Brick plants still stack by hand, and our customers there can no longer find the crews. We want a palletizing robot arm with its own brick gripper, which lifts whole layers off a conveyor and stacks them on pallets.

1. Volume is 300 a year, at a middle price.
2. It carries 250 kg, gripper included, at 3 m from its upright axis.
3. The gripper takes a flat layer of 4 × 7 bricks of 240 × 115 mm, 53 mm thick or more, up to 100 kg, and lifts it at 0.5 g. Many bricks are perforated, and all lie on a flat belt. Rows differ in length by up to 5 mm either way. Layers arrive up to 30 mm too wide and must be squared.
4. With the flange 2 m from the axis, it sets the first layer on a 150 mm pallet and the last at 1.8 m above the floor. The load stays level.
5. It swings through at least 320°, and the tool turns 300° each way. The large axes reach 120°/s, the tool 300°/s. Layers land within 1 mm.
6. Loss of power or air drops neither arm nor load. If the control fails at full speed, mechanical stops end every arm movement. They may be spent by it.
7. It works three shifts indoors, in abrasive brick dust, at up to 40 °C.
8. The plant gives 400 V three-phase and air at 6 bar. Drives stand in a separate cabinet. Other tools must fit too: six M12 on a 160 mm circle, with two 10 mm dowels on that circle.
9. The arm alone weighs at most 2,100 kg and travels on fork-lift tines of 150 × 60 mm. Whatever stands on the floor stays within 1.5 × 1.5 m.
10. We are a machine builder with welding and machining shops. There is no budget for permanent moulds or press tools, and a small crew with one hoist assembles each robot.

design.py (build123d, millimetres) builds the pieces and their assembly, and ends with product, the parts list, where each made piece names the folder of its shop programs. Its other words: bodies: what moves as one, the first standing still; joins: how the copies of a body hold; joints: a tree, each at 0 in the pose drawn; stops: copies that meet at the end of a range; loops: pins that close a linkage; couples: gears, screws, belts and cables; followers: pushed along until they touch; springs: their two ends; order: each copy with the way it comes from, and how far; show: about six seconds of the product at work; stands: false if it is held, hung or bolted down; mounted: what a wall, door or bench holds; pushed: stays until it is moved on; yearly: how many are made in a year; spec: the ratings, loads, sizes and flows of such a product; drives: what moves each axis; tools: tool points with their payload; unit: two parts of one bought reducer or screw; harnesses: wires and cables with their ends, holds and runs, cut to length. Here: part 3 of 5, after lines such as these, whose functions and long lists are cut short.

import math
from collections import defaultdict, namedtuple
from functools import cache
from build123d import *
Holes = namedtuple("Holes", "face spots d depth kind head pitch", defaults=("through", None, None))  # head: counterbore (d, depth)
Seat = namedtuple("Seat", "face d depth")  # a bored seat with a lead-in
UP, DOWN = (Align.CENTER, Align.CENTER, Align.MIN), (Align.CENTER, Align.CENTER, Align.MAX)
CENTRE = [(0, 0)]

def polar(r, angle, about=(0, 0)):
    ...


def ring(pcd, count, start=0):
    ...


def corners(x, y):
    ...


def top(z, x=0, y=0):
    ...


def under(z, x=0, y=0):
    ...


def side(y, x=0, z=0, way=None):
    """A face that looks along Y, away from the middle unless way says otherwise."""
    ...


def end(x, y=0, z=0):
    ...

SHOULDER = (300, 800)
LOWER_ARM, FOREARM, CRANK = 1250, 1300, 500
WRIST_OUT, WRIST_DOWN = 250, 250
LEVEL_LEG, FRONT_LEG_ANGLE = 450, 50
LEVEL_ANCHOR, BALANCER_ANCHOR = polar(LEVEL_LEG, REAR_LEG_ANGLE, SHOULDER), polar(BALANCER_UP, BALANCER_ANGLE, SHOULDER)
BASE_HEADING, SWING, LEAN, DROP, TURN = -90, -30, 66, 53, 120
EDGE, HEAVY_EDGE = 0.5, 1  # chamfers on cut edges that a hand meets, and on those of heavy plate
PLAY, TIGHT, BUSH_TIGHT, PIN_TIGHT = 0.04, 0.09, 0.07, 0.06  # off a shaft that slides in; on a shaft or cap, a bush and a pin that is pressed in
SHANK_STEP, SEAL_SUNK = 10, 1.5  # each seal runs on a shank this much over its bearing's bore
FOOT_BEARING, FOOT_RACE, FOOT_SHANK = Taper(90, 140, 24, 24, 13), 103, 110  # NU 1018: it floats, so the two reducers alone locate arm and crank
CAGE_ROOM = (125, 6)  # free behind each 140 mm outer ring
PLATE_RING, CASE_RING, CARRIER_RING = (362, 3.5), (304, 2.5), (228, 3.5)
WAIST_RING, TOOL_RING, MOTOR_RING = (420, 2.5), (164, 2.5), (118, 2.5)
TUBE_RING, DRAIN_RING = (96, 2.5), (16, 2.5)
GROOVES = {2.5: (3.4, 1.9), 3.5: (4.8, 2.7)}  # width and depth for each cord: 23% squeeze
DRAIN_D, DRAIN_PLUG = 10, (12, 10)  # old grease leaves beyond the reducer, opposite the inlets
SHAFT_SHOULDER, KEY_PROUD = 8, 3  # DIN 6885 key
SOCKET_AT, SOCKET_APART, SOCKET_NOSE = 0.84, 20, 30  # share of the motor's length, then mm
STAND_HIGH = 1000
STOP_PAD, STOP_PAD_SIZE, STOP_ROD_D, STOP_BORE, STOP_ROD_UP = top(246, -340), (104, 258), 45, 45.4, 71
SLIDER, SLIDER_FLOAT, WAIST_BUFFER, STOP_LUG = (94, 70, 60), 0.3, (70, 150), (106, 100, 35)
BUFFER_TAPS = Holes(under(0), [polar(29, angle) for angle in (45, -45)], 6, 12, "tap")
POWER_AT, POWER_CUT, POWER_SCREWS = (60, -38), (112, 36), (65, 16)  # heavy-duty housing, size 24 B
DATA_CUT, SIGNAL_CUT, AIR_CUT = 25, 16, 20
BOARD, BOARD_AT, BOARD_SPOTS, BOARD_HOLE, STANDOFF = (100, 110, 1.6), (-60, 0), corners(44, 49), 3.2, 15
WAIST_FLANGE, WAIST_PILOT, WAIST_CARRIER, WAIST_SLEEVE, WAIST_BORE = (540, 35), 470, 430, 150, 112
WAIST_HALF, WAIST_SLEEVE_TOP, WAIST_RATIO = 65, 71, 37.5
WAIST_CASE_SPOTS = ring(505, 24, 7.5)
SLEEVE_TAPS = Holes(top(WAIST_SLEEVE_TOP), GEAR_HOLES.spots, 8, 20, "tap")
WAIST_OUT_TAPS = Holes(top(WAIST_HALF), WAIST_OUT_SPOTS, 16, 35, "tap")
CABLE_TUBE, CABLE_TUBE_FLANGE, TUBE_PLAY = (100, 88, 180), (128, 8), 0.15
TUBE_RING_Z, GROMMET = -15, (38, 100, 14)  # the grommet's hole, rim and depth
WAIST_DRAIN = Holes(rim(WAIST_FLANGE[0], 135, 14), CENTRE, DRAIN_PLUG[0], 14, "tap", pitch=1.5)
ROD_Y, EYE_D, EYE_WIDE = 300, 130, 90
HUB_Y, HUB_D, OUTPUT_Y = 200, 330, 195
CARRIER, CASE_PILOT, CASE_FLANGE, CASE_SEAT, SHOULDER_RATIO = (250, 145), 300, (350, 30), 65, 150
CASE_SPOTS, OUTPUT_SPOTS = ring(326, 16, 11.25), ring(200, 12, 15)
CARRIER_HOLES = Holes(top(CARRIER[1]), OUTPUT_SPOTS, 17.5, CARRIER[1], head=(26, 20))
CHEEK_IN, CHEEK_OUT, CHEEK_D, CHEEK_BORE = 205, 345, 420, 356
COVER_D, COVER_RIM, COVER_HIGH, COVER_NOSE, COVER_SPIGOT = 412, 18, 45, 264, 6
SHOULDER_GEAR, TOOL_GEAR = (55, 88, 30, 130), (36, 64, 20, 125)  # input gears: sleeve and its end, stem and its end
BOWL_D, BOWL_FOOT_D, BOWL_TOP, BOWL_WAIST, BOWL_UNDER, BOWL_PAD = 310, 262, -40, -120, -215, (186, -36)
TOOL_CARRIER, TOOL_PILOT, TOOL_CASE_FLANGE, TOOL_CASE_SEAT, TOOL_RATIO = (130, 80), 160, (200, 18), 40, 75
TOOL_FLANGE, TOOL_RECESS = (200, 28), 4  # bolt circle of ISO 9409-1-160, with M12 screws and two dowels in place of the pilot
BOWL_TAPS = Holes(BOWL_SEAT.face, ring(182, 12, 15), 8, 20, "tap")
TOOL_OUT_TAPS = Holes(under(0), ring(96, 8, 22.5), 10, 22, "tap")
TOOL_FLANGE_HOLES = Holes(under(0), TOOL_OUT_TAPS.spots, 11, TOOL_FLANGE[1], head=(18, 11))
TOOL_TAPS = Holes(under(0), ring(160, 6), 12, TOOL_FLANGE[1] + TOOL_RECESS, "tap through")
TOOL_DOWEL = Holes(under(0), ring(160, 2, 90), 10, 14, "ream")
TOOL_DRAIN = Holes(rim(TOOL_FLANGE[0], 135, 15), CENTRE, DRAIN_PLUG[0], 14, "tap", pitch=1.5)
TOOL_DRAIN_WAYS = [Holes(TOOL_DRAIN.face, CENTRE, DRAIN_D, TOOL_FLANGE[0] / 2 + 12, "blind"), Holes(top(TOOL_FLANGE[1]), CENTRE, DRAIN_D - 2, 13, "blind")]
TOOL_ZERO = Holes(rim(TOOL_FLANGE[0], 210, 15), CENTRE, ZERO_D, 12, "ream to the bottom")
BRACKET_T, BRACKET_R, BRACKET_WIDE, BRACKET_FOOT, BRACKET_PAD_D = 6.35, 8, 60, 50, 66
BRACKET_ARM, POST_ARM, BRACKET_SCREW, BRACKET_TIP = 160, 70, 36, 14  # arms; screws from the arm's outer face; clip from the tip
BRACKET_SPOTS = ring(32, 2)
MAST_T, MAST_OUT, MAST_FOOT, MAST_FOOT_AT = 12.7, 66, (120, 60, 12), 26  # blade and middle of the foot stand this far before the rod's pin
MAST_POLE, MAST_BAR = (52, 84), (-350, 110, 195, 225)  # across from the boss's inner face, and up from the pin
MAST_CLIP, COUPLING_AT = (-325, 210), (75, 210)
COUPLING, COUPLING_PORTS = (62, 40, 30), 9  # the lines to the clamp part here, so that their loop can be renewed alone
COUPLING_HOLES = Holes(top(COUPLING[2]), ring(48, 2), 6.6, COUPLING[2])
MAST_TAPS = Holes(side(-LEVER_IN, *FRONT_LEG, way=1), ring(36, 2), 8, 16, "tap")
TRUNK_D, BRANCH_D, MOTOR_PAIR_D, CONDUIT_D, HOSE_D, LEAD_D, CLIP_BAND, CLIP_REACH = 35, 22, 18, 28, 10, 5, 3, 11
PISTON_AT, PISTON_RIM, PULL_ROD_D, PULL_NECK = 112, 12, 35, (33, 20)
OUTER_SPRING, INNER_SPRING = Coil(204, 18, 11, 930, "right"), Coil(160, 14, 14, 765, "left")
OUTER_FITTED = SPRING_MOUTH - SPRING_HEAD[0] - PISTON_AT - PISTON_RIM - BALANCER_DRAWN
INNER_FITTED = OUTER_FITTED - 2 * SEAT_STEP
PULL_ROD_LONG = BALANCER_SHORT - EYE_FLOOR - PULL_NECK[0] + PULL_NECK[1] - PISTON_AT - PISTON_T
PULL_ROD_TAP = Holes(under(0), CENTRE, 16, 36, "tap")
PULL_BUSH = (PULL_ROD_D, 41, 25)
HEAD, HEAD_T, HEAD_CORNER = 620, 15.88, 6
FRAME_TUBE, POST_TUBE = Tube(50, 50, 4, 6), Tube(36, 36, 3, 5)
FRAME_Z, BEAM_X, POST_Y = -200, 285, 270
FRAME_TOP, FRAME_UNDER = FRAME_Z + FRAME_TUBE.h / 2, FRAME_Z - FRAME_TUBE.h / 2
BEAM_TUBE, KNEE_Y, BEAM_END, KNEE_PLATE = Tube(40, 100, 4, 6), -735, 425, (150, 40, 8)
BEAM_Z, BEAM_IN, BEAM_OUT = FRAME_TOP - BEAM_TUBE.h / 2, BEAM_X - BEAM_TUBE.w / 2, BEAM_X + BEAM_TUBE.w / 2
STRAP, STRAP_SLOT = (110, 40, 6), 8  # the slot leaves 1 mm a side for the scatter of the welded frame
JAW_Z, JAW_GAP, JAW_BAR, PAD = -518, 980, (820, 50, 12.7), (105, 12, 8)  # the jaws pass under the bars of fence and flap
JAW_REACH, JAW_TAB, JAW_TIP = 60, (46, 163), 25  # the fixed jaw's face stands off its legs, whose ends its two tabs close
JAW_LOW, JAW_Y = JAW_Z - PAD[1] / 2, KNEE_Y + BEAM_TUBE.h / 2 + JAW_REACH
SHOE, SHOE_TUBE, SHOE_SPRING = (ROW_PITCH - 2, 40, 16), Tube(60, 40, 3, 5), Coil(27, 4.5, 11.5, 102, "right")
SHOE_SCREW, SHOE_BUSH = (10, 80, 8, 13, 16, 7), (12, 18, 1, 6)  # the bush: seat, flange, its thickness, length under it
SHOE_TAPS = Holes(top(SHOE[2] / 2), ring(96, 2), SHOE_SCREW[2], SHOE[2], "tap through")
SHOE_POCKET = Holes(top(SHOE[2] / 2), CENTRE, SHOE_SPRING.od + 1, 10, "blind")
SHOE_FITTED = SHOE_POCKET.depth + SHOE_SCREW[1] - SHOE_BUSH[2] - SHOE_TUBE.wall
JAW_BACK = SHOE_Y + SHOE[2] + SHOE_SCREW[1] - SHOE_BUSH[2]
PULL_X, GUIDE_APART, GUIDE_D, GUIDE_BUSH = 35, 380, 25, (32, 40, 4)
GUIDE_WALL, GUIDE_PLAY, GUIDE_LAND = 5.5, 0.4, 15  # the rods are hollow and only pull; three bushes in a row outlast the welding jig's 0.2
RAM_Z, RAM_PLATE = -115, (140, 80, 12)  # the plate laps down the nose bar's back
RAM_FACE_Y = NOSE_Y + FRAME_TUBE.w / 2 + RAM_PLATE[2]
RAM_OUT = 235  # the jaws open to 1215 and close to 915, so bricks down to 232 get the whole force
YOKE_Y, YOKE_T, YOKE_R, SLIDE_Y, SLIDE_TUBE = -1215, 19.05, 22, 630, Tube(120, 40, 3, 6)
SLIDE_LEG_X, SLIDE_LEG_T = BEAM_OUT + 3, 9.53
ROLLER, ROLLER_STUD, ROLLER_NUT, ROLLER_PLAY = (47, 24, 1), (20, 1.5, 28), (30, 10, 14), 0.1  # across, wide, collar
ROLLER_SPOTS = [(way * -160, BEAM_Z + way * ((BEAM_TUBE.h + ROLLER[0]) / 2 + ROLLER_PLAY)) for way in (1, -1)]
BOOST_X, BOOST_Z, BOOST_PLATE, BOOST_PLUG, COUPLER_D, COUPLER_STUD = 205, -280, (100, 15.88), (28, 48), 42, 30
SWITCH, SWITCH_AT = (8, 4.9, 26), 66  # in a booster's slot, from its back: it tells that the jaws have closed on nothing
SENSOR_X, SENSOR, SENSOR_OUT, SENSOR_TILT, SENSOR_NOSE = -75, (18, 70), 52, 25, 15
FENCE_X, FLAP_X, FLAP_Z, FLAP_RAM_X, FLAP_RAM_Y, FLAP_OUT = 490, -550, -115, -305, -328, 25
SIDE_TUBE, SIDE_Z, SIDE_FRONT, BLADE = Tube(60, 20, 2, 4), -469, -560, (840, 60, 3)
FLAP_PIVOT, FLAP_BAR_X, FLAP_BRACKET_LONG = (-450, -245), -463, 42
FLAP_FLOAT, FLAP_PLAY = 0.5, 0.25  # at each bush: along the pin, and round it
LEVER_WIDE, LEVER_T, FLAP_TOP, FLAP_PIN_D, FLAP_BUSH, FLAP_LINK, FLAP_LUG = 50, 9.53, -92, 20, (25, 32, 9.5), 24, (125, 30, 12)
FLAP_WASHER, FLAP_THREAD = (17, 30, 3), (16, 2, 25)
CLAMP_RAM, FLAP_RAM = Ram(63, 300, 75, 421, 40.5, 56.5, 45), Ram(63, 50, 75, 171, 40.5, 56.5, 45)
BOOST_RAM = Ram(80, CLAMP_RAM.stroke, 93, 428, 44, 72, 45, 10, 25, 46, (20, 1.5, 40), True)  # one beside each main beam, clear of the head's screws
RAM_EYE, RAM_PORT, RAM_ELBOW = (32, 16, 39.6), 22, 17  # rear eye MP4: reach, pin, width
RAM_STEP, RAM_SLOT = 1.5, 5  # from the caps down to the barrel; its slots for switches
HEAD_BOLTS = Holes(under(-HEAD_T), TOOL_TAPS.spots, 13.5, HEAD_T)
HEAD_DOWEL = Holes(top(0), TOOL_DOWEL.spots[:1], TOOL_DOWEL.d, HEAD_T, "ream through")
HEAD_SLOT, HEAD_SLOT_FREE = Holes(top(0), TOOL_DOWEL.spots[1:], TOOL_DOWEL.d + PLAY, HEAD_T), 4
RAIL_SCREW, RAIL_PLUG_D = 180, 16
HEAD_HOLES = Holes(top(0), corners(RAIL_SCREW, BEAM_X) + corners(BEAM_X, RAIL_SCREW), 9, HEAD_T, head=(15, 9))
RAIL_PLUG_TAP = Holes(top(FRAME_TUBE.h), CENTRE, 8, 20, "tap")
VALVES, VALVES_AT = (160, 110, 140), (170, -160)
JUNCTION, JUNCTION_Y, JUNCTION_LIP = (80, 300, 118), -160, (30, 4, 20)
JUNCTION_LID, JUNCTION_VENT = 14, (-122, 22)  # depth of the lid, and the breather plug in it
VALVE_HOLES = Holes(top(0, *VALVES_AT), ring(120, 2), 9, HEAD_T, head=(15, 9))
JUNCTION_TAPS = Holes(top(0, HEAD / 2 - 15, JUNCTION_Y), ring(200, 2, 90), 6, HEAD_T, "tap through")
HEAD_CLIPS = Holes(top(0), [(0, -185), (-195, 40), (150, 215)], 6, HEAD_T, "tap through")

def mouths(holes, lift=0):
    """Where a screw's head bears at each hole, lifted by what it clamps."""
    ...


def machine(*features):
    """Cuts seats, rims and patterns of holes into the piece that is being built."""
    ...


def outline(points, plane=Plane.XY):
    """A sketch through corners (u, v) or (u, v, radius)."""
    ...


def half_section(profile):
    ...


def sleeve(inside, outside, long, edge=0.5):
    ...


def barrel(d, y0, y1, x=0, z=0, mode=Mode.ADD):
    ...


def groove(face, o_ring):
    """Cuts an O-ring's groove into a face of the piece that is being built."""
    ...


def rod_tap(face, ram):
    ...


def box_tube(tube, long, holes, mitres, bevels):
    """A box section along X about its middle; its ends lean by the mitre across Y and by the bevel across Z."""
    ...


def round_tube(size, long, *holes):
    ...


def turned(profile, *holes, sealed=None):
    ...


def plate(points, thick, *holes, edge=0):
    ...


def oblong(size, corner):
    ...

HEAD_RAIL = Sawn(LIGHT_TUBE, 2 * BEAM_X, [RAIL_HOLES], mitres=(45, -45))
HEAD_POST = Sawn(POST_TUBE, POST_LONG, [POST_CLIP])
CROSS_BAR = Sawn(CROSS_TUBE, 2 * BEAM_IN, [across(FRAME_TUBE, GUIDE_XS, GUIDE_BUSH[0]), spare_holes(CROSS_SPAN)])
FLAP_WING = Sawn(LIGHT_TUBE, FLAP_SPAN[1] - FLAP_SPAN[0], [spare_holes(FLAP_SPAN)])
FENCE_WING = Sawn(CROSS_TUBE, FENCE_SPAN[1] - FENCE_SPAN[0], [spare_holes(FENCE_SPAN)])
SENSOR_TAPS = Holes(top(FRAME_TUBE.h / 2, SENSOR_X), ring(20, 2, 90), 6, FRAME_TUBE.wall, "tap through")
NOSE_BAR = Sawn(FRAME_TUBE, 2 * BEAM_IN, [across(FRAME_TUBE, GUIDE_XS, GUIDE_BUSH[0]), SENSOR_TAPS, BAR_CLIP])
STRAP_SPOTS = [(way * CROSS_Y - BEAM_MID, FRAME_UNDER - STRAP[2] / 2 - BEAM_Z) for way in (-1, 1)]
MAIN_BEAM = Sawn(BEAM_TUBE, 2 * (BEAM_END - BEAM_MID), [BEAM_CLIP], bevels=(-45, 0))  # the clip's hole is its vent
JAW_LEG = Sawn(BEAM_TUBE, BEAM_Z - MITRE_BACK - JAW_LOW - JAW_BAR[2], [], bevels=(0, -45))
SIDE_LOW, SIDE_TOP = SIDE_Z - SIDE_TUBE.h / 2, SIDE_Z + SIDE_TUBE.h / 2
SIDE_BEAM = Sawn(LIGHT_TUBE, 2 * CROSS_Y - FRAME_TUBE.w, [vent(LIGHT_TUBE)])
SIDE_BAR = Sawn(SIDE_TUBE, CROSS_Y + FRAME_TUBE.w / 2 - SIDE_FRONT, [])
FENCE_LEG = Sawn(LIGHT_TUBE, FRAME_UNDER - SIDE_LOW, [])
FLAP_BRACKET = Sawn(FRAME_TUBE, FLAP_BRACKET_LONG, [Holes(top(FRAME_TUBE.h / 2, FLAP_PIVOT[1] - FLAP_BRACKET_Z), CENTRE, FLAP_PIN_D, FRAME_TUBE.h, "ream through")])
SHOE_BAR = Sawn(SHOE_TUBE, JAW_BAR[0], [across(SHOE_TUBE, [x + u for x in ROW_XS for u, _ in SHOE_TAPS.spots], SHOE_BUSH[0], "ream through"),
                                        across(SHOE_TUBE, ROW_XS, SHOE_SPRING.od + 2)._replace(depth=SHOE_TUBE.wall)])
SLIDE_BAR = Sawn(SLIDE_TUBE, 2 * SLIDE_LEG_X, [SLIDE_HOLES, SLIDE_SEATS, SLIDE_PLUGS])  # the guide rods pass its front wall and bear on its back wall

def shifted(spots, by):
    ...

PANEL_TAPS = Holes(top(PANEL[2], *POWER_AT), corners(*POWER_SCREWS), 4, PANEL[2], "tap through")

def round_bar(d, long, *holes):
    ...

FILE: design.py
def make_balancer_rod():
    return round_bar(PULL_ROD_D, PULL_ROD_LONG, PULL_ROD_TAP)


def make_outer_spring():
    return round_tube(OUTER_SPRING, OUTER_FITTED)


def make_inner_spring():
    return round_tube(INNER_SPRING, INNER_FITTED)


# Wrist fittings

FLANGE_PROFILE = [(0, 0), (TOOL_FLANGE[0], 0, 1), (TOOL_FLANGE[0], TOOL_TAPS.depth, 1), (TOOL_CARRIER[0], TOOL_TAPS.depth, 1),
                  (TOOL_CARRIER[0], TOOL_FLANGE[1]), (0, TOOL_FLANGE[1])]


def make_tool_flange():
    return turned(FLANGE_PROFILE, TOOL_FLANGE_HOLES, TOOL_TAPS, TOOL_DOWEL, TOOL_DRAIN, *TOOL_DRAIN_WAYS, TOOL_ZERO)


BRACKET_HOLES = Holes(top(BRACKET_T), BRACKET_SPOTS, 9, BRACKET_T)


def bracket_clip_tap(arm):
    return Holes(side(BRACKET_SCREW, 0, arm - BRACKET_TIP), CENTRE, 6, BRACKET_T, "tap through")

def angle_bracket(arm):
    """Its foot lies on z = 0 with the screws on the X axis; the arm stands up at +Y."""
    toe, inner = BRACKET_SCREW - BRACKET_FOOT, BRACKET_SCREW - BRACKET_T
    with BuildPart() as bracket:
        extrude(outline([(toe, 0), (BRACKET_SCREW, 0, BRACKET_R + BRACKET_T), (BRACKET_SCREW, arm), (inner, arm), (inner, BRACKET_T, BRACKET_R),
                         (toe, BRACKET_T)], Plane.YZ), BRACKET_WIDE / 2, both=True)
        machine(BRACKET_HOLES, bracket_clip_tap(arm))
    return bracket.part


def make_cable_bracket():
    return angle_bracket(BRACKET_ARM)


def make_harness_post():
    return angle_bracket(POST_ARM)


MAST_BLADE = [(MAST_FOOT[2], -MAST_FOOT[1] / 2), (MAST_POLE[1], -MAST_FOOT[1] / 2, 10), (MAST_POLE[1], MAST_BAR[2], 8), (MAST_BAR[1], MAST_BAR[2], 5),
              (MAST_BAR[1], MAST_BAR[3], 5), (MAST_BAR[0], MAST_BAR[3], 5), (MAST_BAR[0], MAST_BAR[2], 5), (MAST_POLE[0], MAST_BAR[2], 15),
              (MAST_POLE[0], MAST_FOOT[1] / 2, 8), (MAST_FOOT[2], MAST_FOOT[1] / 2)]
MAST_HOLES = Holes(top(MAST_FOOT[2] / 2, -MAST_FOOT_AT), MAST_TAPS.spots, 9, MAST_FOOT[2])
MAST_CLIP_TAPS = Holes(top(MAST_T), [MAST_CLIP, *shifted(COUPLING_HOLES.spots, COUPLING_AT)], 6, MAST_T, "tap through")


def make_mast_foot():
    return flat_bar(MAST_FOOT, MAST_HOLES)


def make_hose_mast():
    return plate(MAST_BLADE, MAST_T, MAST_CLIP_TAPS, edge=EDGE)


# Brick clamp

def make_head_plate():
    with BuildPart() as head:
        extrude(outline(oblong((HEAD, HEAD), HEAD_CORNER)), -HEAD_T)
        chamfer(head.edges().filter_by(Plane.XY), EDGE)
        with BuildSketch():
            with Locations(HEAD_SLOT.spots):
                SlotCenterToCenter(HEAD_SLOT_FREE, HEAD_SLOT.d, rotation=90)
        extrude(amount=-HEAD_T, mode=Mode.SUBTRACT)
        machine(HEAD_BOLTS, HEAD_DOWEL, HEAD_HOLES, VALVE_HOLES, JUNCTION_TAPS, HEAD_CLIPS)
    return head.part


def make_head_rail():
    return box_tube(*HEAD_RAIL)


def make_rail_plug():
    return round_bar(RAIL_PLUG_D, FRAME_TUBE.h, RAIL_PLUG_TAP)


def make_head_post():
    return box_tube(*HEAD_POST)


def make_cross_bar():
    return box_tube(*CROSS_BAR)


def make_nose_bar():
    return box_tube(*NOSE_BAR)


def make_flap_wing():
    return box_tube(*FLAP_WING)


def make_fence_wing():
    return box_tube(*FENCE_WING)


def make_main_beam():
    with BuildPart() as beam:
        add(box_tube(*MAIN_BEAM))
        with BuildSketch(Plane.XZ):
            with Locations(STRAP_SPOTS):
                SlotCenterToCenter(STRAP[1], STRAP_SLOT)
        extrude(amount=BEAM_TUBE.w / 2, both=True, mode=Mode.SUBTRACT)
    return beam.part


def make_wing_strap():
    return flat_bar(STRAP)


def make_knee_plate():
    return flat_bar(KNEE_PLATE)


def make_side_beam():
    return box_tube(*SIDE_BEAM)


def make_jaw_leg():
    return box_tube(*JAW_LEG)


def make_fence_leg():
    return box_tube(*FENCE_LEG)


def make_flap_bracket():
    return box_tube(*FLAP_BRACKET)


def make_side_bar():
    return box_tube(*SIDE_BAR)


def make_side_blade():
    return flat_bar(BLADE)


LEG_TOP, LEG_END = FRAME_UNDER - STRAP[2] - 6, SLIDE_Y + SLIDE_TUBE.h + 5  # it passes under the rear wings
SHOE_TOP = JAW_LOW + SHOE_TUBE.h
SLIDE_LEG = [(-185, -127, 20), (-135, -127, 30), (115, LEG_TOP, 100), (595, LEG_TOP, 30), (SLIDE_Y - 8, FRAME_TOP, 8), (LEG_END, FRAME_TOP, 8),
             (LEG_END, -305, 8), (560, -295, 60), (JAW_BACK + 42, -325, 40), (JAW_BACK + 14, JAW_LOW, 8), (JAW_BACK, JAW_LOW), (JAW_BACK, SHOE_TOP, 4),
             (JAW_BACK - 30, SHOE_TOP), (JAW_BACK - 36, -318, 50), (135, -330, 60), (-185, -172, 20)]
ROLLER_HOLES = Holes(top(SLIDE_LEG_T), ROLLER_SPOTS, ROLLER_STUD[0], SLIDE_LEG_T, "ream through")


def make_slide_leg():
    return plate(SLIDE_LEG, SLIDE_LEG_T, ROLLER_HOLES, edge=EDGE)


TAB_IN, TAB_OUT = BEAM_X - JAW_TAB[0] / 2, BEAM_X + JAW_TAB[0] / 2
JAW_HALF = [(TAB_IN, -JAW_BAR[1], 25), (TAB_IN, -JAW_TAB[1], 5), (TAB_OUT, -JAW_TAB[1], 5), (TAB_OUT, -JAW_BAR[1], 25), (JAW_BAR[0] / 2, -JAW_TIP, 5),
            (JAW_BAR[0] / 2, 0, 5)]
JAW_OUTLINE = [(way * x, y, r) for way in (1, -1) for x, y, r in JAW_HALF[::way]]
JAW_DRAINS = Holes(top(JAW_BAR[2], 0, KNEE_Y - JAW_Y), ring(2 * BEAM_X, 2), 20, JAW_BAR[2])  # they vent the legs


def make_jaw_bar():
    return plate(JAW_OUTLINE, JAW_BAR[2], JAW_DRAINS, edge=EDGE)


def make_shoe_bar():
    return box_tube(*SHOE_BAR)


def make_jaw_shoe():
    return flat_bar(SHOE, SHOE_POCKET, SHOE_TAPS)


def make_shoe_spring():
    return round_tube(SHOE_SPRING, SHOE_FITTED)


PAD_OUTLINE = oblong(PAD, 2)


def make_jaw_pad():
    return plate(PAD_OUTLINE, PAD[2])


def flat_bar(size, *holes):
    """Long along X, thick along Z, about its middle."""
    with BuildPart() as bar:
        Box(*size)
        machine(*holes)
    return bar.part


LEVER_OUT, LEVER_INNER, PIVOT_R = FLAP_X - LEVER_WIDE / 2, FLAP_X + LEVER_WIDE / 2, 24
LEVER_TOE = FLAP_BAR_X - SIDE_TUBE.w / 2
PIVOT_CORNERS = [(x, y, 20) for x, y in shifted(corners(PIVOT_R, PIVOT_R), FLAP_PIVOT)]
LEVER = [(LEVER_OUT, FLAP_TOP, 15), (LEVER_INNER, FLAP_TOP, 15), (LEVER_INNER, FRAME_Z, 30), PIVOT_CORNERS[0], PIVOT_CORNERS[3], (LEVER_INNER, -285, 20),
         (LEVER_INNER, SIDE_TOP + 20, 15), (FLAP_BAR_X, SIDE_TOP + 12, 5), (FLAP_BAR_X, SIDE_TOP), (LEVER_TOE, SIDE_TOP), (LEVER_TOE, SIDE_LOW),
         (FLAP_X, SIDE_LOW, 20), (LEVER_OUT, -400, 60)]
HANGER = [*PIVOT_CORNERS[:2], (FLAP_PIVOT[0] - PIVOT_R, -300), (FLAP_BAR_X - 18, SIDE_TOP), (FLAP_BAR_X + 18, SIDE_TOP)]
PIVOT_HOLE = Holes(top(LEVER_T), [FLAP_PIVOT], FLAP_BUSH[0], LEVER_T, "ream through")
LEVER_TAP = Holes(top(LEVER_T), [(FLAP_X, FLAP_Z)], 10, LEVER_T, "tap through")


def ram_holes(ram, face, thick):
    """The seat of a cylinder's collar, and the holes of its screws."""
    return [Seat(face, ram.collar, thick), Holes(face, corners(ram.screws / 2, ram.screws / 2), ram.screw + 1, thick)]


RAM_RISE = (RAM_PLATE[0] - RAM_PLATE[1]) / 2
RAM_MOUNT_HOLES = ram_holes(CLAMP_RAM, top(RAM_PLATE[2] / 2, RAM_RISE), RAM_PLATE[2])
BOOST_CORNERS = oblong((BOOST_PLATE[0], BOOST_PLATE[0]), 10)
BOOST_MOUNT = [*BOOST_CORNERS, *[(x - BOOST_X, BEAM_Z + way * (BEAM_TUBE.h / 2 + 5) - BOOST_Z, 4) for x, way in ((BEAM_OUT, -1), (BEAM_OUT, 1), (BEAM_IN - 5, 1))]]
BOOST_MOUNT_HOLES = ram_holes(BOOST_RAM, top(BOOST_PLATE[1]), BOOST_PLATE[1])
BOOST_OUT, PLUG_PROUD = BOOST_RAM.stroke - RAM_OUT, (BOOST_PLUG[1] - SLIDE_TUBE.h) / 2
BOOST_PLUG_TAP = Holes(top(BOOST_PLUG[1]), CENTRE, BOOST_RAM.thread[0], BOOST_PLUG[1], "tap through", pitch=BOOST_RAM.thread[1])
COUPLER_LONG = SLIDE_Y - PLUG_PROUD - BEAM_END - BOOST_RAM.shoulder - BOOST_OUT
LUG_MID = FLAP_TOP - FLAP_LUG[0] / 2
LUG_TAP = Holes(top(FLAP_LUG[2] / 2, FLAP_Z - LUG_MID), CENTRE, 12, FLAP_LUG[2], "tap through")
LINK_ROOT = FLAP_RAM_X - FLAP_RAM.shoulder - FLAP_OUT
LINK = (LINK_ROOT - FLAP_X + 16, FLAP_LINK, FLAP_LINK)
LINK_HOLES = [rod_tap(end(LINK[0] / 2), FLAP_RAM),
              Holes(top(FLAP_LINK / 2, FLAP_X - LINK_ROOT + LINK[0] / 2), CENTRE, 12, FLAP_LINK, "ream through")]
GUIDE_LONG = SLIDE_Y + SLIDE_TUBE.h - SLIDE_TUBE.wall - YOKE_Y
GUIDE_TAPS = [Holes(face, CENTRE, 16, 28, "tap") for face in (under(0), top(GUIDE_LONG))]
PUSH_LONG = RAM_FACE_Y - CLAMP_RAM.shoulder - RAM_OUT - YOKE_Y
PUSH_TAPS = [Holes(under(0), CENTRE, 12, 25, "tap"), rod_tap(top(PUSH_LONG), CLAMP_RAM)]
YOKE_OUTLINE = [(way * x, y, 15) for way in (1, -1) for x, y in
                [(GUIDE_APART / 2 + YOKE_R, -YOKE_R), (GUIDE_APART / 2 + YOKE_R, YOKE_R), (YOKE_R, RAM_Z - FRAME_Z + YOKE_R)][::way]]
YOKE_HOLES = [Holes(top(YOKE_T), ring(GUIDE_APART, 2), 17.5, YOKE_T), Holes(top(YOKE_T), [(0, RAM_Z - FRAME_Z)], 13.5, YOKE_T)]


def flanged_bush(bore, size, long, land=None):
    """The flange bears on z = 0, and the body runs down from it; beyond its land the bore is relieved."""
    seat, flange, thick = size
    inside = [(bore, thick - land), (bore + 2, thick - land - 1), (bore + 2, -long, 0.5)] if land else [(bore, -long, 0.5)]
    return [*inside, (seat + BUSH_TIGHT, -long, 1), (seat + BUSH_TIGHT, 0), (flange, 0), (flange, thick, 0.5), (bore, thick, 0.5)]


GUIDE_BUSH_PROFILE = flanged_bush(GUIDE_D + GUIDE_PLAY, GUIDE_BUSH, FRAME_TUBE.w + 2, GUIDE_LAND)
FLAP_BUSH_PROFILE = flanged_bush(FLAP_PIN_D + FLAP_PLAY, FLAP_BUSH, LEVER_T)
FLAP_PIN_LONG = FRAME_TUBE.w + FLAP_BUSH[2] + LEVER_T + 2 * FLAP_FLOAT
FLAP_PIN = [(0, -FLAP_PIN_LONG - FLAP_THREAD[2]), (FLAP_THREAD[0], -FLAP_PIN_LONG - FLAP_THREAD[2], 1.5), (FLAP_THREAD[0], -FLAP_PIN_LONG),
            (FLAP_PIN_D - PLAY, -FLAP_PIN_LONG), (FLAP_PIN_D - PLAY, -FRAME_TUBE.w), (FLAP_PIN_D + PIN_TIGHT, 1 - FRAME_TUBE.w),
            (FLAP_PIN_D + PIN_TIGHT, 0), (FLAP_PIN_D + 8, 0), (FLAP_PIN_D + 8, 6, 1.5), (0, 6)]


def make_flap_lever():
    return plate(LEVER, LEVER_T, PIVOT_HOLE, LEVER_TAP, edge=EDGE)


def make_flap_hanger():
    return plate(HANGER, LEVER_T, PIVOT_HOLE)


def make_cylinder_mount():
    return flat_bar(RAM_PLATE, *RAM_MOUNT_HOLES)


def make_booster_mount():
    return plate(BOOST_MOUNT, BOOST_PLATE[1], *BOOST_MOUNT_HOLES)


def make_booster_plug():
    return round_bar(*BOOST_PLUG, BOOST_PLUG_TAP)


def make_cylinder_lug():
    return flat_bar(FLAP_LUG, LUG_TAP)


def make_flap_link():
    return flat_bar(LINK, *LINK_HOLES)


def make_slide_bar():
    return box_tube(*SLIDE_BAR)


def make_guide_rod():
    return round_tube((GUIDE_D, GUIDE_WALL), GUIDE_LONG, *GUIDE_TAPS)


def make_push_rod():
    return round_bar(GUIDE_D, PUSH_LONG, *PUSH_TAPS)


def make_yoke():
    return plate(YOKE_OUTLINE, YOKE_T, *YOKE_HOLES, edge=EDGE)


def make_guide_bush():
    return turned(GUIDE_BUSH_PROFILE)


def make_flap_bush():
    return turned(FLAP_BUSH_PROFILE)


def make_flap_pin():
    return turned(FLAP_PIN)


# Bought parts

SCREW_HEADS = {3: (5.5, 2.5), 4: (7, 3), 6: (10, 5), 8: (13, 6), 10: (16, 8), 12: (18, 10), 16: (24, 14), 20: (30, 17)}  # ISO 4762: head, key


def hex_socket(z, key, depth):
    with BuildSketch(Plane.XY.offset(z)) as socket:
        RegularPolygon(key / 2, 6, major_radius=False)
    extrude(socket.sketch, -depth, mode=Mode.SUBTRACT)


def make_screw(d, long):
    head, key = SCREW_HEADS[d]
    with BuildPart() as screw:
        revolve(half_section([(0, -long), (d, -long, min(0.6, d / 10)), (d, 0), (head, 0), (head, d, d / 10), (0, d)]), Axis.Z)
        hex_socket(d, key, 0.55 * d)
    return screw.part


def make_base_bolt():
    with BuildPart() as bolt:
        with BuildSketch():
            RegularPolygon(36 / 2, 6, major_radius=False)
        extrude(amount=15)
        revolve(half_section([(0, 0), (42, 0), (42, 15, 2.5), (0, 15)]), Axis.Z, mode=Mode.INTERSECT)
        Cylinder(12, 70, align=DOWN)
    return bolt.part


def make_washer(inside, outside, thick):
    return round_tube((outside, (outside - inside) / 2), thick)


def make_dowel(d, long):
    return turned([(0, 0), (d, 0, d / 10), (d, long, d / 10), (0, long)])


def make_shoulder_screw(d, long, thread, thread_long, head, high):
    """ISO 7379; its shoulder bears on z = 0."""
    with BuildPart() as screw:
        revolve(half_section([(0, -thread_long), (thread, -thread_long, 1), (thread, 0), (d - PLAY, 0), (d - PLAY, long), (head, long),
                              (head, long + high, 1), (0, long + high)]), Axis.Z)
        hex_socket(long + high, d / 2, high / 2)
    return screw.part


def make_grease_plug():
    with BuildPart() as plug:
        revolve(half_section([(0, -12), (12, -12, 1), (12, 0), (17, 0), (17, 3, 0.5), (0, 3)]), Axis.Z)
        hex_socket(3, 6, 7)
    return plug.part


def make_drain_plug():
    d, long = DRAIN_PLUG
    with BuildPart() as plug:
        revolve(half_section([(0, -long), (d, -long, 1), (d, 0, 0.5), (0, 0)]), Axis.Z)
        hex_socket(0, 6, 5)
    return plug.part


def make_grommet():
    """Its rim lies on z = 0."""
    hole, outside, deep = GROMMET
    return turned([(hole, 1), (CABLE_TUBE[1] - 12, 1), (CABLE_TUBE[1] - 12, -deep), (CABLE_TUBE[1] + 0.6, -deep, 1.5), (CABLE_TUBE[1] + 0.6, 0), (outside, 0),
                   (outside, 3, 1), (hole, 3)])


def make_roller_ring():
    """The outer ring of the cylindrical roller bearing, with its rollers."""
    od, wide, rib, rollers = FOOT_BEARING.od, FOOT_BEARING.width, CAGE_ROOM[0] - 3, FOOT_RACE + 0.06
    return turned([(rib, 0), (od, 0, 1.5), (od, wide, 1.5), (rib, wide), (rib, wide - 6), (rollers, wide - 6), (rollers, 6), (rib, 6)])


def make_inner_ring():
    return turned(sleeve(FOOT_BEARING.bore, FOOT_RACE, FOOT_BEARING.width, 1))


def make_track_roller():
    """Its collar bears on z = 0."""
    (d, wide, collar), (stud, _, long) = ROLLER, ROLLER_STUD
    with BuildPart() as roller:
        revolve(half_section([(0, -long), (stud, -long, 1), (stud, 0), (d - 12, 0), (d - 12, collar), (d, collar, 1), (d, collar + wide, 1),
                              (0, collar + wide)]), Axis.Z)
        hex_socket(collar + wide, 10, 6)
    return roller.part


def raceway(bearing, z):
    return bearing.bore + 0.6 * (bearing.od - bearing.bore) + z / 2


def make_cup(bearing):
    """The outer ring's back lies on z = 0."""
    return turned([(raceway(bearing, 0), 0), (bearing.od, 0, 1.5), (bearing.od, bearing.cup), (raceway(bearing, bearing.cup), bearing.cup)])


def make_cone(bearing):
    """The inner ring with its rollers; its back lies at the bearing's width."""
    rib, last = bearing.bore + 0.45 * (bearing.od - bearing.bore), bearing.width - 3
    return turned([(bearing.bore, 1), (rib, 1), (rib, 2), (raceway(bearing, 2) - 0.08, 2), (raceway(bearing, last) - 0.08, last), (rib, last),
                   (rib, bearing.width), (bearing.bore, bearing.width, 1.5)])


def make_seal(bearing, shank=None):
    """Its air side lies on z = 0, its lip below."""
    d, od, wide = (shank or bearing.bore + SHANK_STEP) - PLAY, bearing.od, bearing.seal
    return turned([(d + 4, 0), (od, 0, 0.5), (od, -wide, 0.8), (od - 5, -wide), (od - 5, -2.5), (d + 8, -2.5), (d + 6, 1 - wide),
                   (d, 1.5 - wide), (d, 3.5 - wide)])


def make_lock_nut(size):
    thread, outside, wide, _ = size
    with BuildPart() as nut:
        revolve(half_section([(thread, 0), (outside, 0, 3), (outside, wide, 0.5), (thread, wide)]), Axis.Z)
        with PolarLocations(outside / 2, 4):
            Box(5, 6, wide, align=UP, mode=Mode.SUBTRACT)
    return nut.part


def make_stop_nut(d, flats, high, overall):
    """ISO 7040, with its nylon ring on top."""
    with BuildPart() as nut:
        with BuildSketch():
            RegularPolygon(flats / 2, 6, major_radius=False)
        extrude(amount=high)
        revolve(half_section([(0, high), (0.94 * flats, high), (0.8 * flats, overall), (0, overall)]), Axis.Z)
        Cylinder(d / 2, overall, align=UP, mode=Mode.SUBTRACT)
    return nut.part


def make_o_ring(size):
    with BuildPart() as seal:
        Torus(sum(size) / 2, size[1] / 2)
    return seal.part


def make_buffer(size):
    d, high, stud, long = size
    return turned([(0, -long), (stud, -long, 1), (stud, 0), (d, 0), (d, 3), (d - 8, high, 4), (0, high)])


def make_crash_buffer(size):
    """A metal can that folds at a steady force, on a foot with a stud and under a polyurethane nose."""
    d, high, stud, long = size
    return turned([(0, -long), (stud, -long, 1), (stud, 0), (d, 0), (d, 3), (d - 6, 3), (d - 6, high - 6), (d, high - 6), (d, high, 2), (0, high)])


def make_waist_buffer():
    d, long = WAIST_BUFFER
    return turned([(STOP_BORE, 0), (d, 0, 1), (d, 16), (d - 6, 16), (d - 6, long - 6), (d, long - 6), (d, long, 2), (STOP_BORE, long)], BUFFER_TAPS)


def make_rod_bush():
    return turned(sleeve(PULL_BUSH[0] + 0.1, PULL_BUSH[1] + BUSH_TIGHT, PULL_BUSH[2]))


def make_shoe_bush():
    """Its flange bears on z = 0."""
    (seat, flange, thick, long), bore = SHOE_BUSH, SHOE_SCREW[0] + 0.1
    return turned([(bore, -long), (seat + BUSH_TIGHT, -long, 0.4), (seat + BUSH_TIGHT, 0), (flange, 0), (flange, thick), (bore, thick, 0.4)])


# Servo motors: the flange's face is z = 0, the shaft points down, the angled sockets stand on +Y

def motor_rooms(motor):
    """Bore of the case, and where stator, brake and encoder begin and the case ends."""
    return motor.stator, 2 * motor.flange, 0.68 * motor.length, 0.84 * motor.length, 0.93 * motor.length


def socket_mouth(motor, way, nose):
    return Vector(way * SOCKET_APART, motor.square / 2 + motor.sockets, SOCKET_AT * motor.length) + Vector(nose) * SOCKET_NOSE


def make_motor_case(motor, nose, *taps):
    inside, stator, brake, encoder, back = motor_rooms(motor)
    with BuildPart() as case:
        with BuildSketch() as section:
            Rectangle(motor.square - 4, motor.square - 4)
            Rectangle(motor.pcd - 2 * motor.screw, motor.pcd - 2 * motor.screw, rotation=45, mode=Mode.INTERSECT)
            fillet(vertices(), motor.square / 5)
        extrude(amount=back)
        chamfer(case.edges().group_by(Axis.Z)[-1], 6)
        with BuildSketch(Plane.XY.offset(stator), Plane.XY.offset(brake)):  # seams of the end shields
            Rectangle(motor.square, motor.square)
            add(scale(section.sketch, 0.985, mode=Mode.PRIVATE), mode=Mode.SUBTRACT)
        extrude(amount=1.5, mode=Mode.SUBTRACT)
        with Locations([(x, y, back) for x, y in ring(0.75 * motor.square, 4, 45)]):  # heads of the tie screws
            Cylinder(5, 4, align=UP)
        extrude(outline(oblong((motor.square, motor.square), 18)), motor.flange)
        Cylinder((motor.pilot - PLAY) / 2, 4, align=DOWN)
        revolve(half_section([(0, back), (0.6 * motor.square, back), (0.56 * motor.square, motor.length, 6), (0, motor.length)]), Axis.Z)
        with BuildSketch(Plane.XY.offset(motor.length)):  # screws of the encoder's cap
            with PolarLocations(0.21 * motor.square, 4, 45):
                Circle(3)
                RegularPolygon(1.5, 6, major_radius=False, mode=Mode.SUBTRACT)
        extrude(amount=2.5)
        journal = motor.shaft + 10.1
        revolve(half_section([(0, -4), (journal, -4), (journal, stator), (inside, stator), (inside, encoder), (journal, encoder),
                              (journal, encoder + 10), (0.46 * motor.square, encoder + 10), (0.46 * motor.square, motor.length - 5),
                              (0, motor.length - 5)]), Axis.Z, mode=Mode.SUBTRACT)
        for way in (1, -1):
            x, y, _ = socket_mouth(motor, way, (0, 0, 0))
            barrel(28, motor.square / 2 - 6, y + 15, x, SOCKET_AT * motor.length)
            with Locations(Plane((x, y, SOCKET_AT * motor.length), z_dir=nose)):
                Cylinder(11.5, SOCKET_NOSE, align=UP)
        machine(Holes(top(motor.flange), ring(motor.pcd, 4, 45), 1.125 * motor.screw, motor.flange), *taps)
        groove(under(0), MOTOR_RING)
    return case.part


def make_motor_stator(motor):
    inside, stator, brake, _, _ = motor_rooms(motor)
    gap, head = motor.magnets + 1, motor.winding_head
    return turned([(gap + 10, stator + 3, 4), (inside - 10, stator + 3, 4), (inside - 10, stator + head), (inside, stator + head), (inside, brake - head),
                   (inside - 10, brake - head), (inside - 10, brake - 3, 4), (gap + 10, brake - 3, 4), (gap + 10, brake - head), (gap, brake - head),
                   (gap, stator + head), (gap + 10, stator + head)])


def shaft_tap(motor):
    return Holes(under(-motor.reach), CENTRE, motor.end_screw, 3 * motor.end_screw, "tap")


def make_motor_rotor(motor):
    _, stator, brake, encoder, _ = motor_rooms(motor)
    journal, magnets, head = motor.shaft + 10, motor.magnets, motor.winding_head
    with BuildPart() as rotor:
        revolve(half_section([(0, -motor.reach), (motor.shaft - 0.02, -motor.reach, 1), (motor.shaft - 0.02, -SHAFT_SHOULDER), (journal, -SHAFT_SHOULDER),
                              (journal, stator + head), (magnets, stator + head), (magnets, brake - head), (journal, brake - head),
                              (journal, encoder + 10), (10, encoder + 10), (10, motor.length - 10), (0, motor.length - 10)]), Axis.Z)
        with BuildSketch(Plane.YZ):
            with Locations((0, -(motor.reach + SHAFT_SHOULDER) / 2)):
                SlotOverall(motor.reach - 2 * SHAFT_SHOULDER, motor.key - 0.02, rotation=90)
        extrude(amount=motor.shaft / 2 + KEY_PROUD)
        machine(shaft_tap(motor))
    return rotor.part


def make_motor_brake(motor):
    inside, _, brake, encoder, _ = motor_rooms(motor)
    hole = motor.shaft + 10.2
    return turned([(hole, brake + 3), (inside - 6, brake + 3), (inside - 6, brake + 9), (inside - 24, brake + 9), (inside - 24, brake + 15),
                   (inside, brake + 15), (inside, encoder), (hole, encoder)])


def make_motor_encoder(motor):
    seat, d = motor_rooms(motor)[3] + 10, 0.4 * motor.square
    return turned([(motor.shaft + 12, seat), (d, seat), (d, motor.length - 8, 2), (10.2, motor.length - 8), (10.2, seat + 2), (motor.shaft + 12, seat + 2)])



def main_bearings(d, *heights):
    return [(d + step, z + rise) for z in heights for step, rise in ((0, -9), (14, -3), (14, 3), (0, 9))]


def make_waist_reducer_case():
    flange, thick = WAIST_FLANGE
    return turned([(WAIST_CARRIER + 0.1, 5 - WAIST_HALF), *main_bearings(WAIST_CARRIER + 0.1, -42, 36), (WAIST_CARRIER + 0.1, WAIST_HALF - 11),
                   (WAIST_PILOT, WAIST_HALF - 11, 2), (WAIST_PILOT, thick), (flange, thick, 2), (flange, 0, 1), (WAIST_PILOT - PLAY, 0),
                   (WAIST_PILOT - PLAY, 5 - WAIST_HALF, 2)], Holes(top(thick), WAIST_CASE_SPOTS, 17.5, thick),
                  WAIST_DRAIN, Holes(WAIST_DRAIN.face, CENTRE, DRAIN_D, (flange - WAIST_CARRIER) / 2 + 1))


def make_waist_reducer_carrier():
    d = WAIST_CARRIER - PLAY
    return turned([(WAIST_SLEEVE + 20, -WAIST_HALF), (d, -WAIST_HALF, 2), *main_bearings(d, -42, 36), (d, WAIST_HALF, 1), (WAIST_SLEEVE + 0.1, WAIST_HALF),
                   *main_bearings(WAIST_SLEEVE + 0.1, 30)[::-1], (WAIST_SLEEVE + 0.1, 0), (CABLE_TUBE[0], 0, 1), (CABLE_TUBE[0], -18)], WAIST_OUT_TAPS,
                  sealed=(top(WAIST_HALF), WAIST_RING))


def make_waist_reducer_sleeve():
    d = WAIST_SLEEVE - PLAY
    return turned([(WAIST_BORE, 2), (d, 2), *main_bearings(d, 30), (d, WAIST_SLEEVE_TOP, 1), (WAIST_BORE, WAIST_SLEEVE_TOP)], SLEEVE_TAPS)


def reducer_case(carrier, pilot, flange, low, spots, hole, sealed):
    """The output face is z = 0; the case's flange begins at low."""
    d, high = carrier[0] + 0.1, carrier[1] - 8
    return turned([(d, 8), *main_bearings(d, 20, high - 12), (d, high), (pilot - PLAY, high, 1.5), (pilot - PLAY, low + flange[1]),
                   (flange[0], low + flange[1], 1), (flange[0], low, 1), (pilot - PLAY, low), (pilot - PLAY, 8, 1.5)],
                  Holes(top(low + flange[1]), spots, hole, flange[1]), sealed=sealed)


def reducer_carrier(carrier, gear, motor_z, holes, sealed=None):
    d, high = carrier[0] - PLAY, carrier[1]
    sleeve_d, sleeve_end, stem, stem_end = gear
    mouth = min(motor_z - sleeve_end - 4, high - 4)
    return turned([(0, 0), (d, 0, 1), *main_bearings(d, 20, high - 20), (d, high, 1), (sleeve_d + 6, high), (sleeve_d + 6, mouth), (stem + 1, mouth, 1),
                   (stem + 1, motor_z - stem_end - 12), (0, motor_z - stem_end - 12)], *holes, sealed=sealed)


def make_input_gear(motor, gear):
    """In the motor's coordinates; the stem carries the teeth that turn the reducer's spur gears."""
    sleeve_d, sleeve_end, stem, stem_end = gear
    hole = 1.1 * motor.end_screw
    with BuildPart() as pinion:
        revolve(half_section([(hole, -stem_end), (stem, -stem_end, 1), (stem, -sleeve_end), (sleeve_d, -sleeve_end, 2), (sleeve_d, -SHAFT_SHOULDER, 1),
                              (motor.shaft, -SHAFT_SHOULDER, 0.5), (motor.shaft, -motor.reach - 1), (hole, -motor.reach - 1)]), Axis.Z)
        with Locations((0, 0, -SHAFT_SHOULDER)):
            Box(motor.shaft / 2 + KEY_PROUD + 0.3, motor.key, motor.reach - SHAFT_SHOULDER, align=(Align.MIN, Align.CENTER, Align.MAX), mode=Mode.SUBTRACT)
    return pinion.part


def make_shoulder_reducer_case():
    return reducer_case(CARRIER, CASE_PILOT, CASE_FLANGE, CASE_SEAT, CASE_SPOTS, 13.5, (under(CASE_SEAT), CASE_RING))


def make_shoulder_reducer_carrier():
    return reducer_carrier(CARRIER, SHOULDER_GEAR, CHEEK_OUT + COVER_HIGH - OUTPUT_Y, [CARRIER_HOLES], (under(0), CARRIER_RING))


def make_tool_reducer_case():
    return reducer_case(TOOL_CARRIER, TOOL_PILOT, TOOL_CASE_FLANGE, TOOL_CASE_SEAT - TOOL_CASE_FLANGE[1], BOWL_TAPS.spots, 9,
                        (top(TOOL_CASE_SEAT), TOOL_RING))


def make_tool_reducer_carrier():
    return reducer_carrier(TOOL_CARRIER, TOOL_GEAR, BOWL_PAD[1] + WRIST_DOWN - TOOL_FLANGE[1],
                           [TOOL_OUT_TAPS, Holes(under(0), CENTRE, DRAIN_D, TOOL_CARRIER[1])], (under(0), DRAIN_RING))


# Air cylinders: the front face is z = 0, the rod points up, the push-in fittings stand on +X

def ram_port(ram, rear):
    """The mouth of a fitting; elbows look toward the cylinder's back."""
    z = ram.cap / 2 - ram.body if rear else -ram.cap / 2
    return under(z - RAM_PORT, ram.square / 2 + RAM_ELBOW) if ram.elbows else end(ram.square / 2 + RAM_PORT, 0, z)


def ram_taps(ram):
    return Holes(top(0), corners(ram.screws / 2, ram.screws / 2), ram.screw, 16, "tap")


def make_cylinder_body(ram, eye=False):
    with BuildPart() as body:
        for z in (-ram.cap, -ram.body):
            extrude(outline(oblong((ram.square, ram.square), 7), Plane.XY.offset(z)), ram.cap)
        with BuildSketch(Plane.XY.offset(-ram.cap)):
            RectangleRounded(ram.square - 2 * RAM_STEP, ram.square - 2 * RAM_STEP, 9)
            with PolarLocations(ram.square / 2 - RAM_STEP, 4):
                Rectangle(RAM_SLOT, RAM_SLOT, mode=Mode.SUBTRACT)
        extrude(amount=2 * ram.cap - ram.body)
        Cylinder(ram.collar / 2 - 0.05, 27, align=UP)
        with BuildSketch(top(0), under(-ram.body)):  # the caps' sunk screws
            with Locations(ram_taps(ram).spots):
                Circle(0.85 * ram.screw)
                Circle(0.75 * ram.screw, mode=Mode.SUBTRACT)
        extrude(amount=-4, mode=Mode.SUBTRACT)
        if eye:
            reach, pin, wide = RAM_EYE
            with BuildSketch(Plane.YZ):
                with Locations((0, -ram.body - reach)):
                    Rectangle(2 * pin, reach, align=(Align.CENTER, Align.MIN))
                    Circle(pin)
                    Circle(pin / 2, mode=Mode.SUBTRACT)
            extrude(amount=wide / 2, both=True)
        revolve(half_section([(0, ram.cap - ram.body), (ram.bore, ram.cap - ram.body), (ram.bore, -ram.cap), (ram.rod + 0.1, -ram.cap),
                              (ram.rod + 0.1, 27), (0, 27)]), Axis.Z, mode=Mode.SUBTRACT)
        for rear, z in ((False, -ram.cap / 2), (True, ram.cap / 2 - ram.body)):
            foot = end(ram.square / 2, 0, z)
            with Locations(foot):
                Cylinder(7.5, RAM_ELBOW + 9 if ram.elbows else RAM_PORT, align=UP)
            if ram.elbows:
                with Locations(ram_port(ram, rear)):
                    Cylinder(7, RAM_PORT, align=DOWN)
            with BuildSketch(foot):
                RegularPolygon(19 / 2, 6, major_radius=False)
            extrude(amount=8)
        machine(ram_taps(ram), Holes(under(-ram.body), ram_taps(ram).spots, 0.85 * ram.screw, 16, "blind"))
    return body.part


def make_cylinder_rod(ram):
    back, front, (d, _, long) = ram.cap - ram.body, -ram.cap - ram.stroke, ram.thread
    return turned([(0, back), (ram.bore - 0.1, back), (ram.bore - 0.1, front), (ram.rod, front), (ram.rod, ram.shoulder), (d, ram.shoulder),
                   (d, ram.shoulder + long, 1), (0, ram.shoulder + long)])


def make_rod_coupler():
    d, tip = BOOST_RAM.thread[0], COUPLER_LONG + COUPLER_STUD
    with BuildPart() as coupler:
        with BuildSketch():
            RegularPolygon(30 / 2, 6, major_radius=False)
        extrude(amount=COUPLER_LONG)
        revolve(half_section([(0, 45), (COUPLER_D, 45, 2), (COUPLER_D, COUPLER_LONG - 12, 2), (d, COUPLER_LONG - 12), (d, tip, 1), (0, tip)]), Axis.Z)
        machine(rod_tap(under(0), BOOST_RAM))
    return coupler.part


def make_cylinder_switch():
    """It stands on its slot's floor, x = 0."""
    with BuildPart() as switch:
        Box(*SWITCH, align=(Align.MIN, Align.CENTER, Align.CENTER))
        chamfer(switch.edges().filter_by(Axis.Z).group_by(Axis.X)[-1], 0.8)
    return switch.part


SENSOR_HOLES = Holes(top(3), SENSOR_TAPS.spots, 6.6, 3)
SENSOR_BEND = FRAME_TUBE.w / 2 + 6

SENSOR_FACE = Plane((0, *polar(SENSOR_OUT - SENSOR_BEND, SENSOR_TILT, (SENSOR_BEND, 0))), (1, 0, 0), (0, *polar(1, 90 + SENSOR_TILT)))


def make_load_sensor():
    """Its bracket lies on z = 0 and hooks over the bar's front; the sensor stands in a tongue that is bent up."""
    (d, high), thick, front = SENSOR, SENSOR_HOLES.depth, -FRAME_TUBE.w / 2
    tip = polar(SENSOR_OUT - SENSOR_BEND + 16, SENSOR_TILT, (SENSOR_BEND, 0))
    with BuildPart() as sensor:
        extrude(outline([(front, -20), (front, 0, 3), (SENSOR_BEND, 0), tip, polar(thick, 90 + SENSOR_TILT, tip),
                         (SENSOR_BEND - thick * math.tan(math.radians(SENSOR_TILT / 2)), thick), (front - thick, thick, 3 + thick), (front - thick, -20)],
                        Plane.YZ), 14, both=True)
        with BuildSketch(SENSOR_FACE.offset(-4)):
            RegularPolygon(24 / 2, 6, major_radius=False)
        extrude(amount=11)
        with Locations(SENSOR_FACE.offset(-SENSOR_NOSE)):
            Cylinder(d / 2, high - 10, align=UP)
            Cylinder(6, high, align=UP)
        machine(SENSOR_HOLES)
    return sensor.part


def coupling_port(across, way):
    return across * COUPLING_PORTS, way * (COUPLING[1] / 2 + 8), COUPLING[2] / 2


def make_coupling_block():
    with BuildPart() as block:
        extrude(outline(oblong(COUPLING, 5)), COUPLING[2])
        for way in (1, -1):
            x, y, z = coupling_port(way, 1)
            barrel(16, -y, y, x, z)
        machine(COUPLING_HOLES)
    return block.part


VALVE_TAPS = Holes(top(0), VALVE_HOLES.spots, 8, 16, "tap")
VALVE_PORTS = [(-VALVES[0] / 2 + 45 + 30 * k, -VALVES[1] / 2 - 8, -105) for k in range(4)]
VALVE_INLET, VALVE_SOCKET = (20, VALVES[1] / 2 + 8, -105), (60, VALVES[1] / 2 + 8, -80)
*BOOST_PORTS, VALVE_INPUT = [(-VALVES[0] / 2 - 8, y, z) for y, z in ((-5, -105), (25, -105), (-35, -120))]
*LOW_PORTS, SWITCH_INPUT = [(x, -20, -VALVES[2] - 8) for x in (-28, -58, 5)]


def make_valve_terminal():
    """It hangs under z = 0; working ports in front, at the left and below, air and signals behind."""
    with BuildPart() as valves:
        Box(*VALVES, align=DOWN)
        chamfer(valves.edges().filter_by(Axis.Z), 4)
        for x, y, z in (*VALVE_PORTS, VALVE_INLET, VALVE_SOCKET):
            barrel(16, y / 2, y, x, z)
        with Locations([end(*port) for port in (*BOOST_PORTS, VALVE_INPUT)] + [under(z, x, y) for x, y, z in (*LOW_PORTS, SWITCH_INPUT)]):
            Cylinder(8, 10, align=DOWN)
        machine(VALVE_TAPS)
    return valves.part


JUNCTION_SOCKETS = [(JUNCTION[0] / 2, way * (JUNCTION[1] / 2 + 10), z) for way in (1, -1) for z in (-28, -74)]


def make_junction_box():
    """It hangs by its lip over the edge x = 0 of the face z = 0."""
    lip, thick, above = JUNCTION_LIP
    with BuildPart() as box:
        with Locations((JUNCTION[0] / 2 + 0.5, 0, above)):
            Box(*JUNCTION, align=DOWN)
        fillet(box.edges().filter_by(Axis.Y), 6)
        lid = end(JUNCTION[0] + 0.5, 0, above - JUNCTION[2] / 2)
        with BuildSketch(lid.offset(-JUNCTION_LID)):  # the lid's seam
            Rectangle(*JUNCTION[1:])
            Rectangle(JUNCTION[1] - 3, JUNCTION[2] - 3, mode=Mode.SUBTRACT)
        extrude(amount=1.5, mode=Mode.SUBTRACT)
        for spot in corners(JUNCTION[1] / 2 - JUNCTION_LID, JUNCTION[2] / 2 - JUNCTION_LID):  # its slotted screws
            with Locations(lid * Pos(*spot, 2.5)):
                Cylinder(4.5, 2.5, align=DOWN)
                Box(9, 1.2, 1.5, align=DOWN, mode=Mode.SUBTRACT)
        with Locations(lid * Pos(JUNCTION_VENT)):
            Cone(10, 8, 10, align=UP)
        with Locations((1 - lip / 2, 0, 0)):
            Box(lip, JUNCTION[1] - 60, thick, align=UP)
        for x, y, z in JUNCTION_SOCKETS:
            barrel(26, y / 2, y, x, z)
        machine(Holes(top(thick, -lip / 2), JUNCTION_TAPS.spots, 6.6, thick))
    return box.part


def clip_eye(d):
    return -d / 2 - CLIP_REACH, 0, d / 2 + CLIP_BAND


def make_clip(d):
    """A rubber-lined P-clip: its screw is at the origin, the bundle runs along Y."""
    x, _, z = clip_eye(d)
    with BuildPart() as clip:
        with BuildSketch(Plane.XZ):
            with Locations((x, 0)):
                Rectangle(8 - x, CLIP_BAND - 0.5, align=(Align.MIN, Align.MIN))
            with Locations((x, z)):
                Circle(z - 0.1)
                Circle(d / 2, mode=Mode.SUBTRACT)
        extrude(amount=8, both=True)
        machine(Holes(top(CLIP_BAND), CENTRE, 6.4, CLIP_BAND))
    return clip.part


SOCKET_DEEP, SOCKET_FLANGE = 22, 4


def make_power_socket():
    """A heavy-duty bulkhead housing with its insert; the panel's face is z = 0."""
    with BuildPart() as socket:
        extrude(outline(oblong((2 * POWER_SCREWS[0] + 10, 44), 4)), SOCKET_FLANGE)
        extrude(outline(oblong((POWER_CUT[0] + 6, 43), 5)), 28)
        extrude(outline(oblong((POWER_CUT[0] - 1, POWER_CUT[1] - 1), 3)), -SOCKET_DEEP)
        extrude(outline(oblong(POWER_CUT, 3), Plane.XY.offset(28)), -14, mode=Mode.SUBTRACT)
        machine(Holes(top(SOCKET_FLANGE), PANEL_TAPS.spots, 4.5, SOCKET_FLANGE))
    return socket.part


def make_round_socket(d, *passage):
    return turned([(0, -SOCKET_DEEP), (d, -SOCKET_DEEP, 1), (d, 0), (d + 6, 0), (d + 6, SOCKET_FLANGE, 1), (d - 2, SOCKET_FLANGE), (d - 2, 20, 1),
                   (d - 8, 20), (d - 8, 8), (0, 8)], *passage)


def make_air_inlet():
    return make_round_socket(AIR_CUT, Holes(top(8), CENTRE, 7, 8 + SOCKET_DEEP))


def make_socket_nut(d):
    with BuildPart() as nut:
        with BuildSketch():
            RegularPolygon((d + 5) / 2, 6, major_radius=False)
            Circle(d / 2, mode=Mode.SUBTRACT)
        extrude(amount=SOCKET_FLANGE)
    return nut.part


def make_standoff():
    with BuildPart() as post:
        with BuildSketch():
            RegularPolygon(5.5 / 2, 6, major_radius=False)
            Circle(3 / 2, mode=Mode.SUBTRACT)
        extrude(amount=STANDOFF)
    return post.part


# Putting it together: each copy gets its place, its body, its joins and its step.
# Screws are 12.9 and go in with threadlocker. The turret is set on its reducer with flange sealant, which closes round each screw hole.

PLACES, BODIES, JOINS, ORDER, HOLDS = defaultdict(list), defaultdict(list), [], [], {}
FLIP = Rot(180, 0, 0)


def point(frame, at=(0, 0, 0)):
    return [round(v, 3) for v in (frame * Pos(at)).position]


def heading(frame, way=(0, 0, 1)):
    return [round(v, 6) for v in (frame * Pos(Vector(way).normalized())).position - frame.position]


def laid(at, x, z):
    return Plane(at, x, z).location


def last(name, back=0):
    return f"{name}-{len(PLACES[name]) - back}"


def place(name, body, frame, **joins):
    PLACES[name].append(frame)
    BODIES[body].append(last(name))
    JOINS.extend([last(name), other, how] for how, others in joins.items() for other in ([others] if isinstance(others, str) else others))
    return last(name)


def put(copies, frame, travel, way=(0, 0, 1)):
    return [{"put": copies, "from": heading(frame, way), "travel": travel}]


def fit(name, body, frame, travel, way=(0, 0, 1), **joins):
    return put([place(name, body, frame, **joins)], frame, travel, way)


def group(name, steps, frame, travel, way=(0, 0, 1)):
    return [{"group": name, "steps": steps}, *put(["@" + name], frame, travel, way)]


def moved_by(frame, *moves):
    return [[Vector(move).length * v for v in heading(frame, move)] for move in moves]


def group_by(name, steps, frame, *moves):
    """A group that leaves its place by these straight moves."""
    return [{"group": name, "steps": steps}, {"put": ["@" + name], "path": moved_by(frame, *moves)}]


def screws(d, long, body, frame, holes, lift=0):
    seats = [frame * mouth for mouth in mouths(holes, lift)]
    return put([place(f"Screw M{d}x{long}", body, seat) for seat in seats], seats[0], long + 2)


def clip(hold, name, d, body, frame, screw=12):
    steps = fit(name, body, frame, 10) + screws(6, screw, body, frame, Holes(top(CLIP_BAND - 0.5), CENTRE, 6, 0))
    HOLDS[hold] = {"by": last(name), "at": point(frame, clip_eye(d)), "along": heading(frame, (0, 1, 0))}
    return steps


def bracket(hold, name, d, body, frame):
    steps = fit("Cable bracket", body, frame, 30) + screws(8, 20, body, frame, BRACKET_HOLES)
    return steps + clip(hold, name, d, body, frame * mouths(bracket_clip_tap(BRACKET_ARM))[0] * Rot(0, 0, -90), 10)


def plugs(body, frame, holes):
    return [step for mouth in mouths(holes) for step in fit("Grease plug", body, frame * mouth, 20)]


def o_ring(size, body, face, travel=20):
    return fit(f"O-ring {size[0]}", body, face * Pos(0, 0, -GROOVES[size[1]][1] / 2), travel)


def cup_in(size, body, host, frame, seat):
    return fit(f"Cup {size}", body, frame * seat.face.location * Pos(0, 0, -seat.depth), seat.depth + 10, press=host)


def bearing_in(size, body, shaft_body, host, frame, seat):
    """Cup, cone and lip seal, from the seat's open end."""
    mouth = frame * seat.face.location
    return (cup_in(size, body, host, frame, seat) + fit(f"Cone {size}", shaft_body, mouth * Pos(0, 0, -seat.depth), seat.depth + 10)
            + fit(f"Seal {size}", body, mouth * Pos(0, 0, -SEAL_SUNK), 20, press=host))


def servo(kind, body, rotor, frame, turn=0):
    parts = [place(f"{kind} motor {part}", body, frame) for part in ("case", "stator", "brake", "encoder")]
    return [{"put": [*parts, place(f"{kind} motor rotor", rotor, frame * Rot(0, 0, turn))]}, *o_ring(MOTOR_RING, body, frame * FLIP, 90)]


def motor_screws(motor, long, body, frame):
    return screws(motor.screw, long, body, frame, Holes(top(motor.flange), ring(motor.pcd, 4, 45), motor.screw, 0))


ELBOW = polar(LOWER_ARM, 90 - LEAN, SHOULDER)
WRIST = polar(FOREARM, -DROP, ELBOW)
BASE_AT = Pos(0, 0, STAND_HIGH) * Rot(0, 0, BASE_HEADING)
TURRET_AT = BASE_AT * Rot(0, 0, SWING)


def link(at, rise=0, y=0):
    return TURRET_AT * Pos(at[0], y, at[1]) * Rot(0, -rise, 0)


LOWER_AT, CRANK_AT, FORE_AT = link(SHOULDER, 90 - LEAN), link(SHOULDER, -DROP), link(ELBOW, -DROP)
TRIANGLE_AT, WRIST_AT = link(ELBOW), link(WRIST)
TOOL_AT = WRIST_AT * Pos(WRIST_OUT, 0, -WRIST_DOWN) * Rot(0, 0, TURN)
DRIVE_ROD_AT = link(polar(CRANK, 180 - DROP, SHOULDER), 90 - LEAN)
LOWER_ROD_AT, UPPER_ROD_AT = link(LEVEL_ANCHOR, 90 - LEAN, -ROD_Y), link(polar(LEVEL_LEG, FRONT_LEG_ANGLE, ELBOW), -DROP, -ROD_Y)
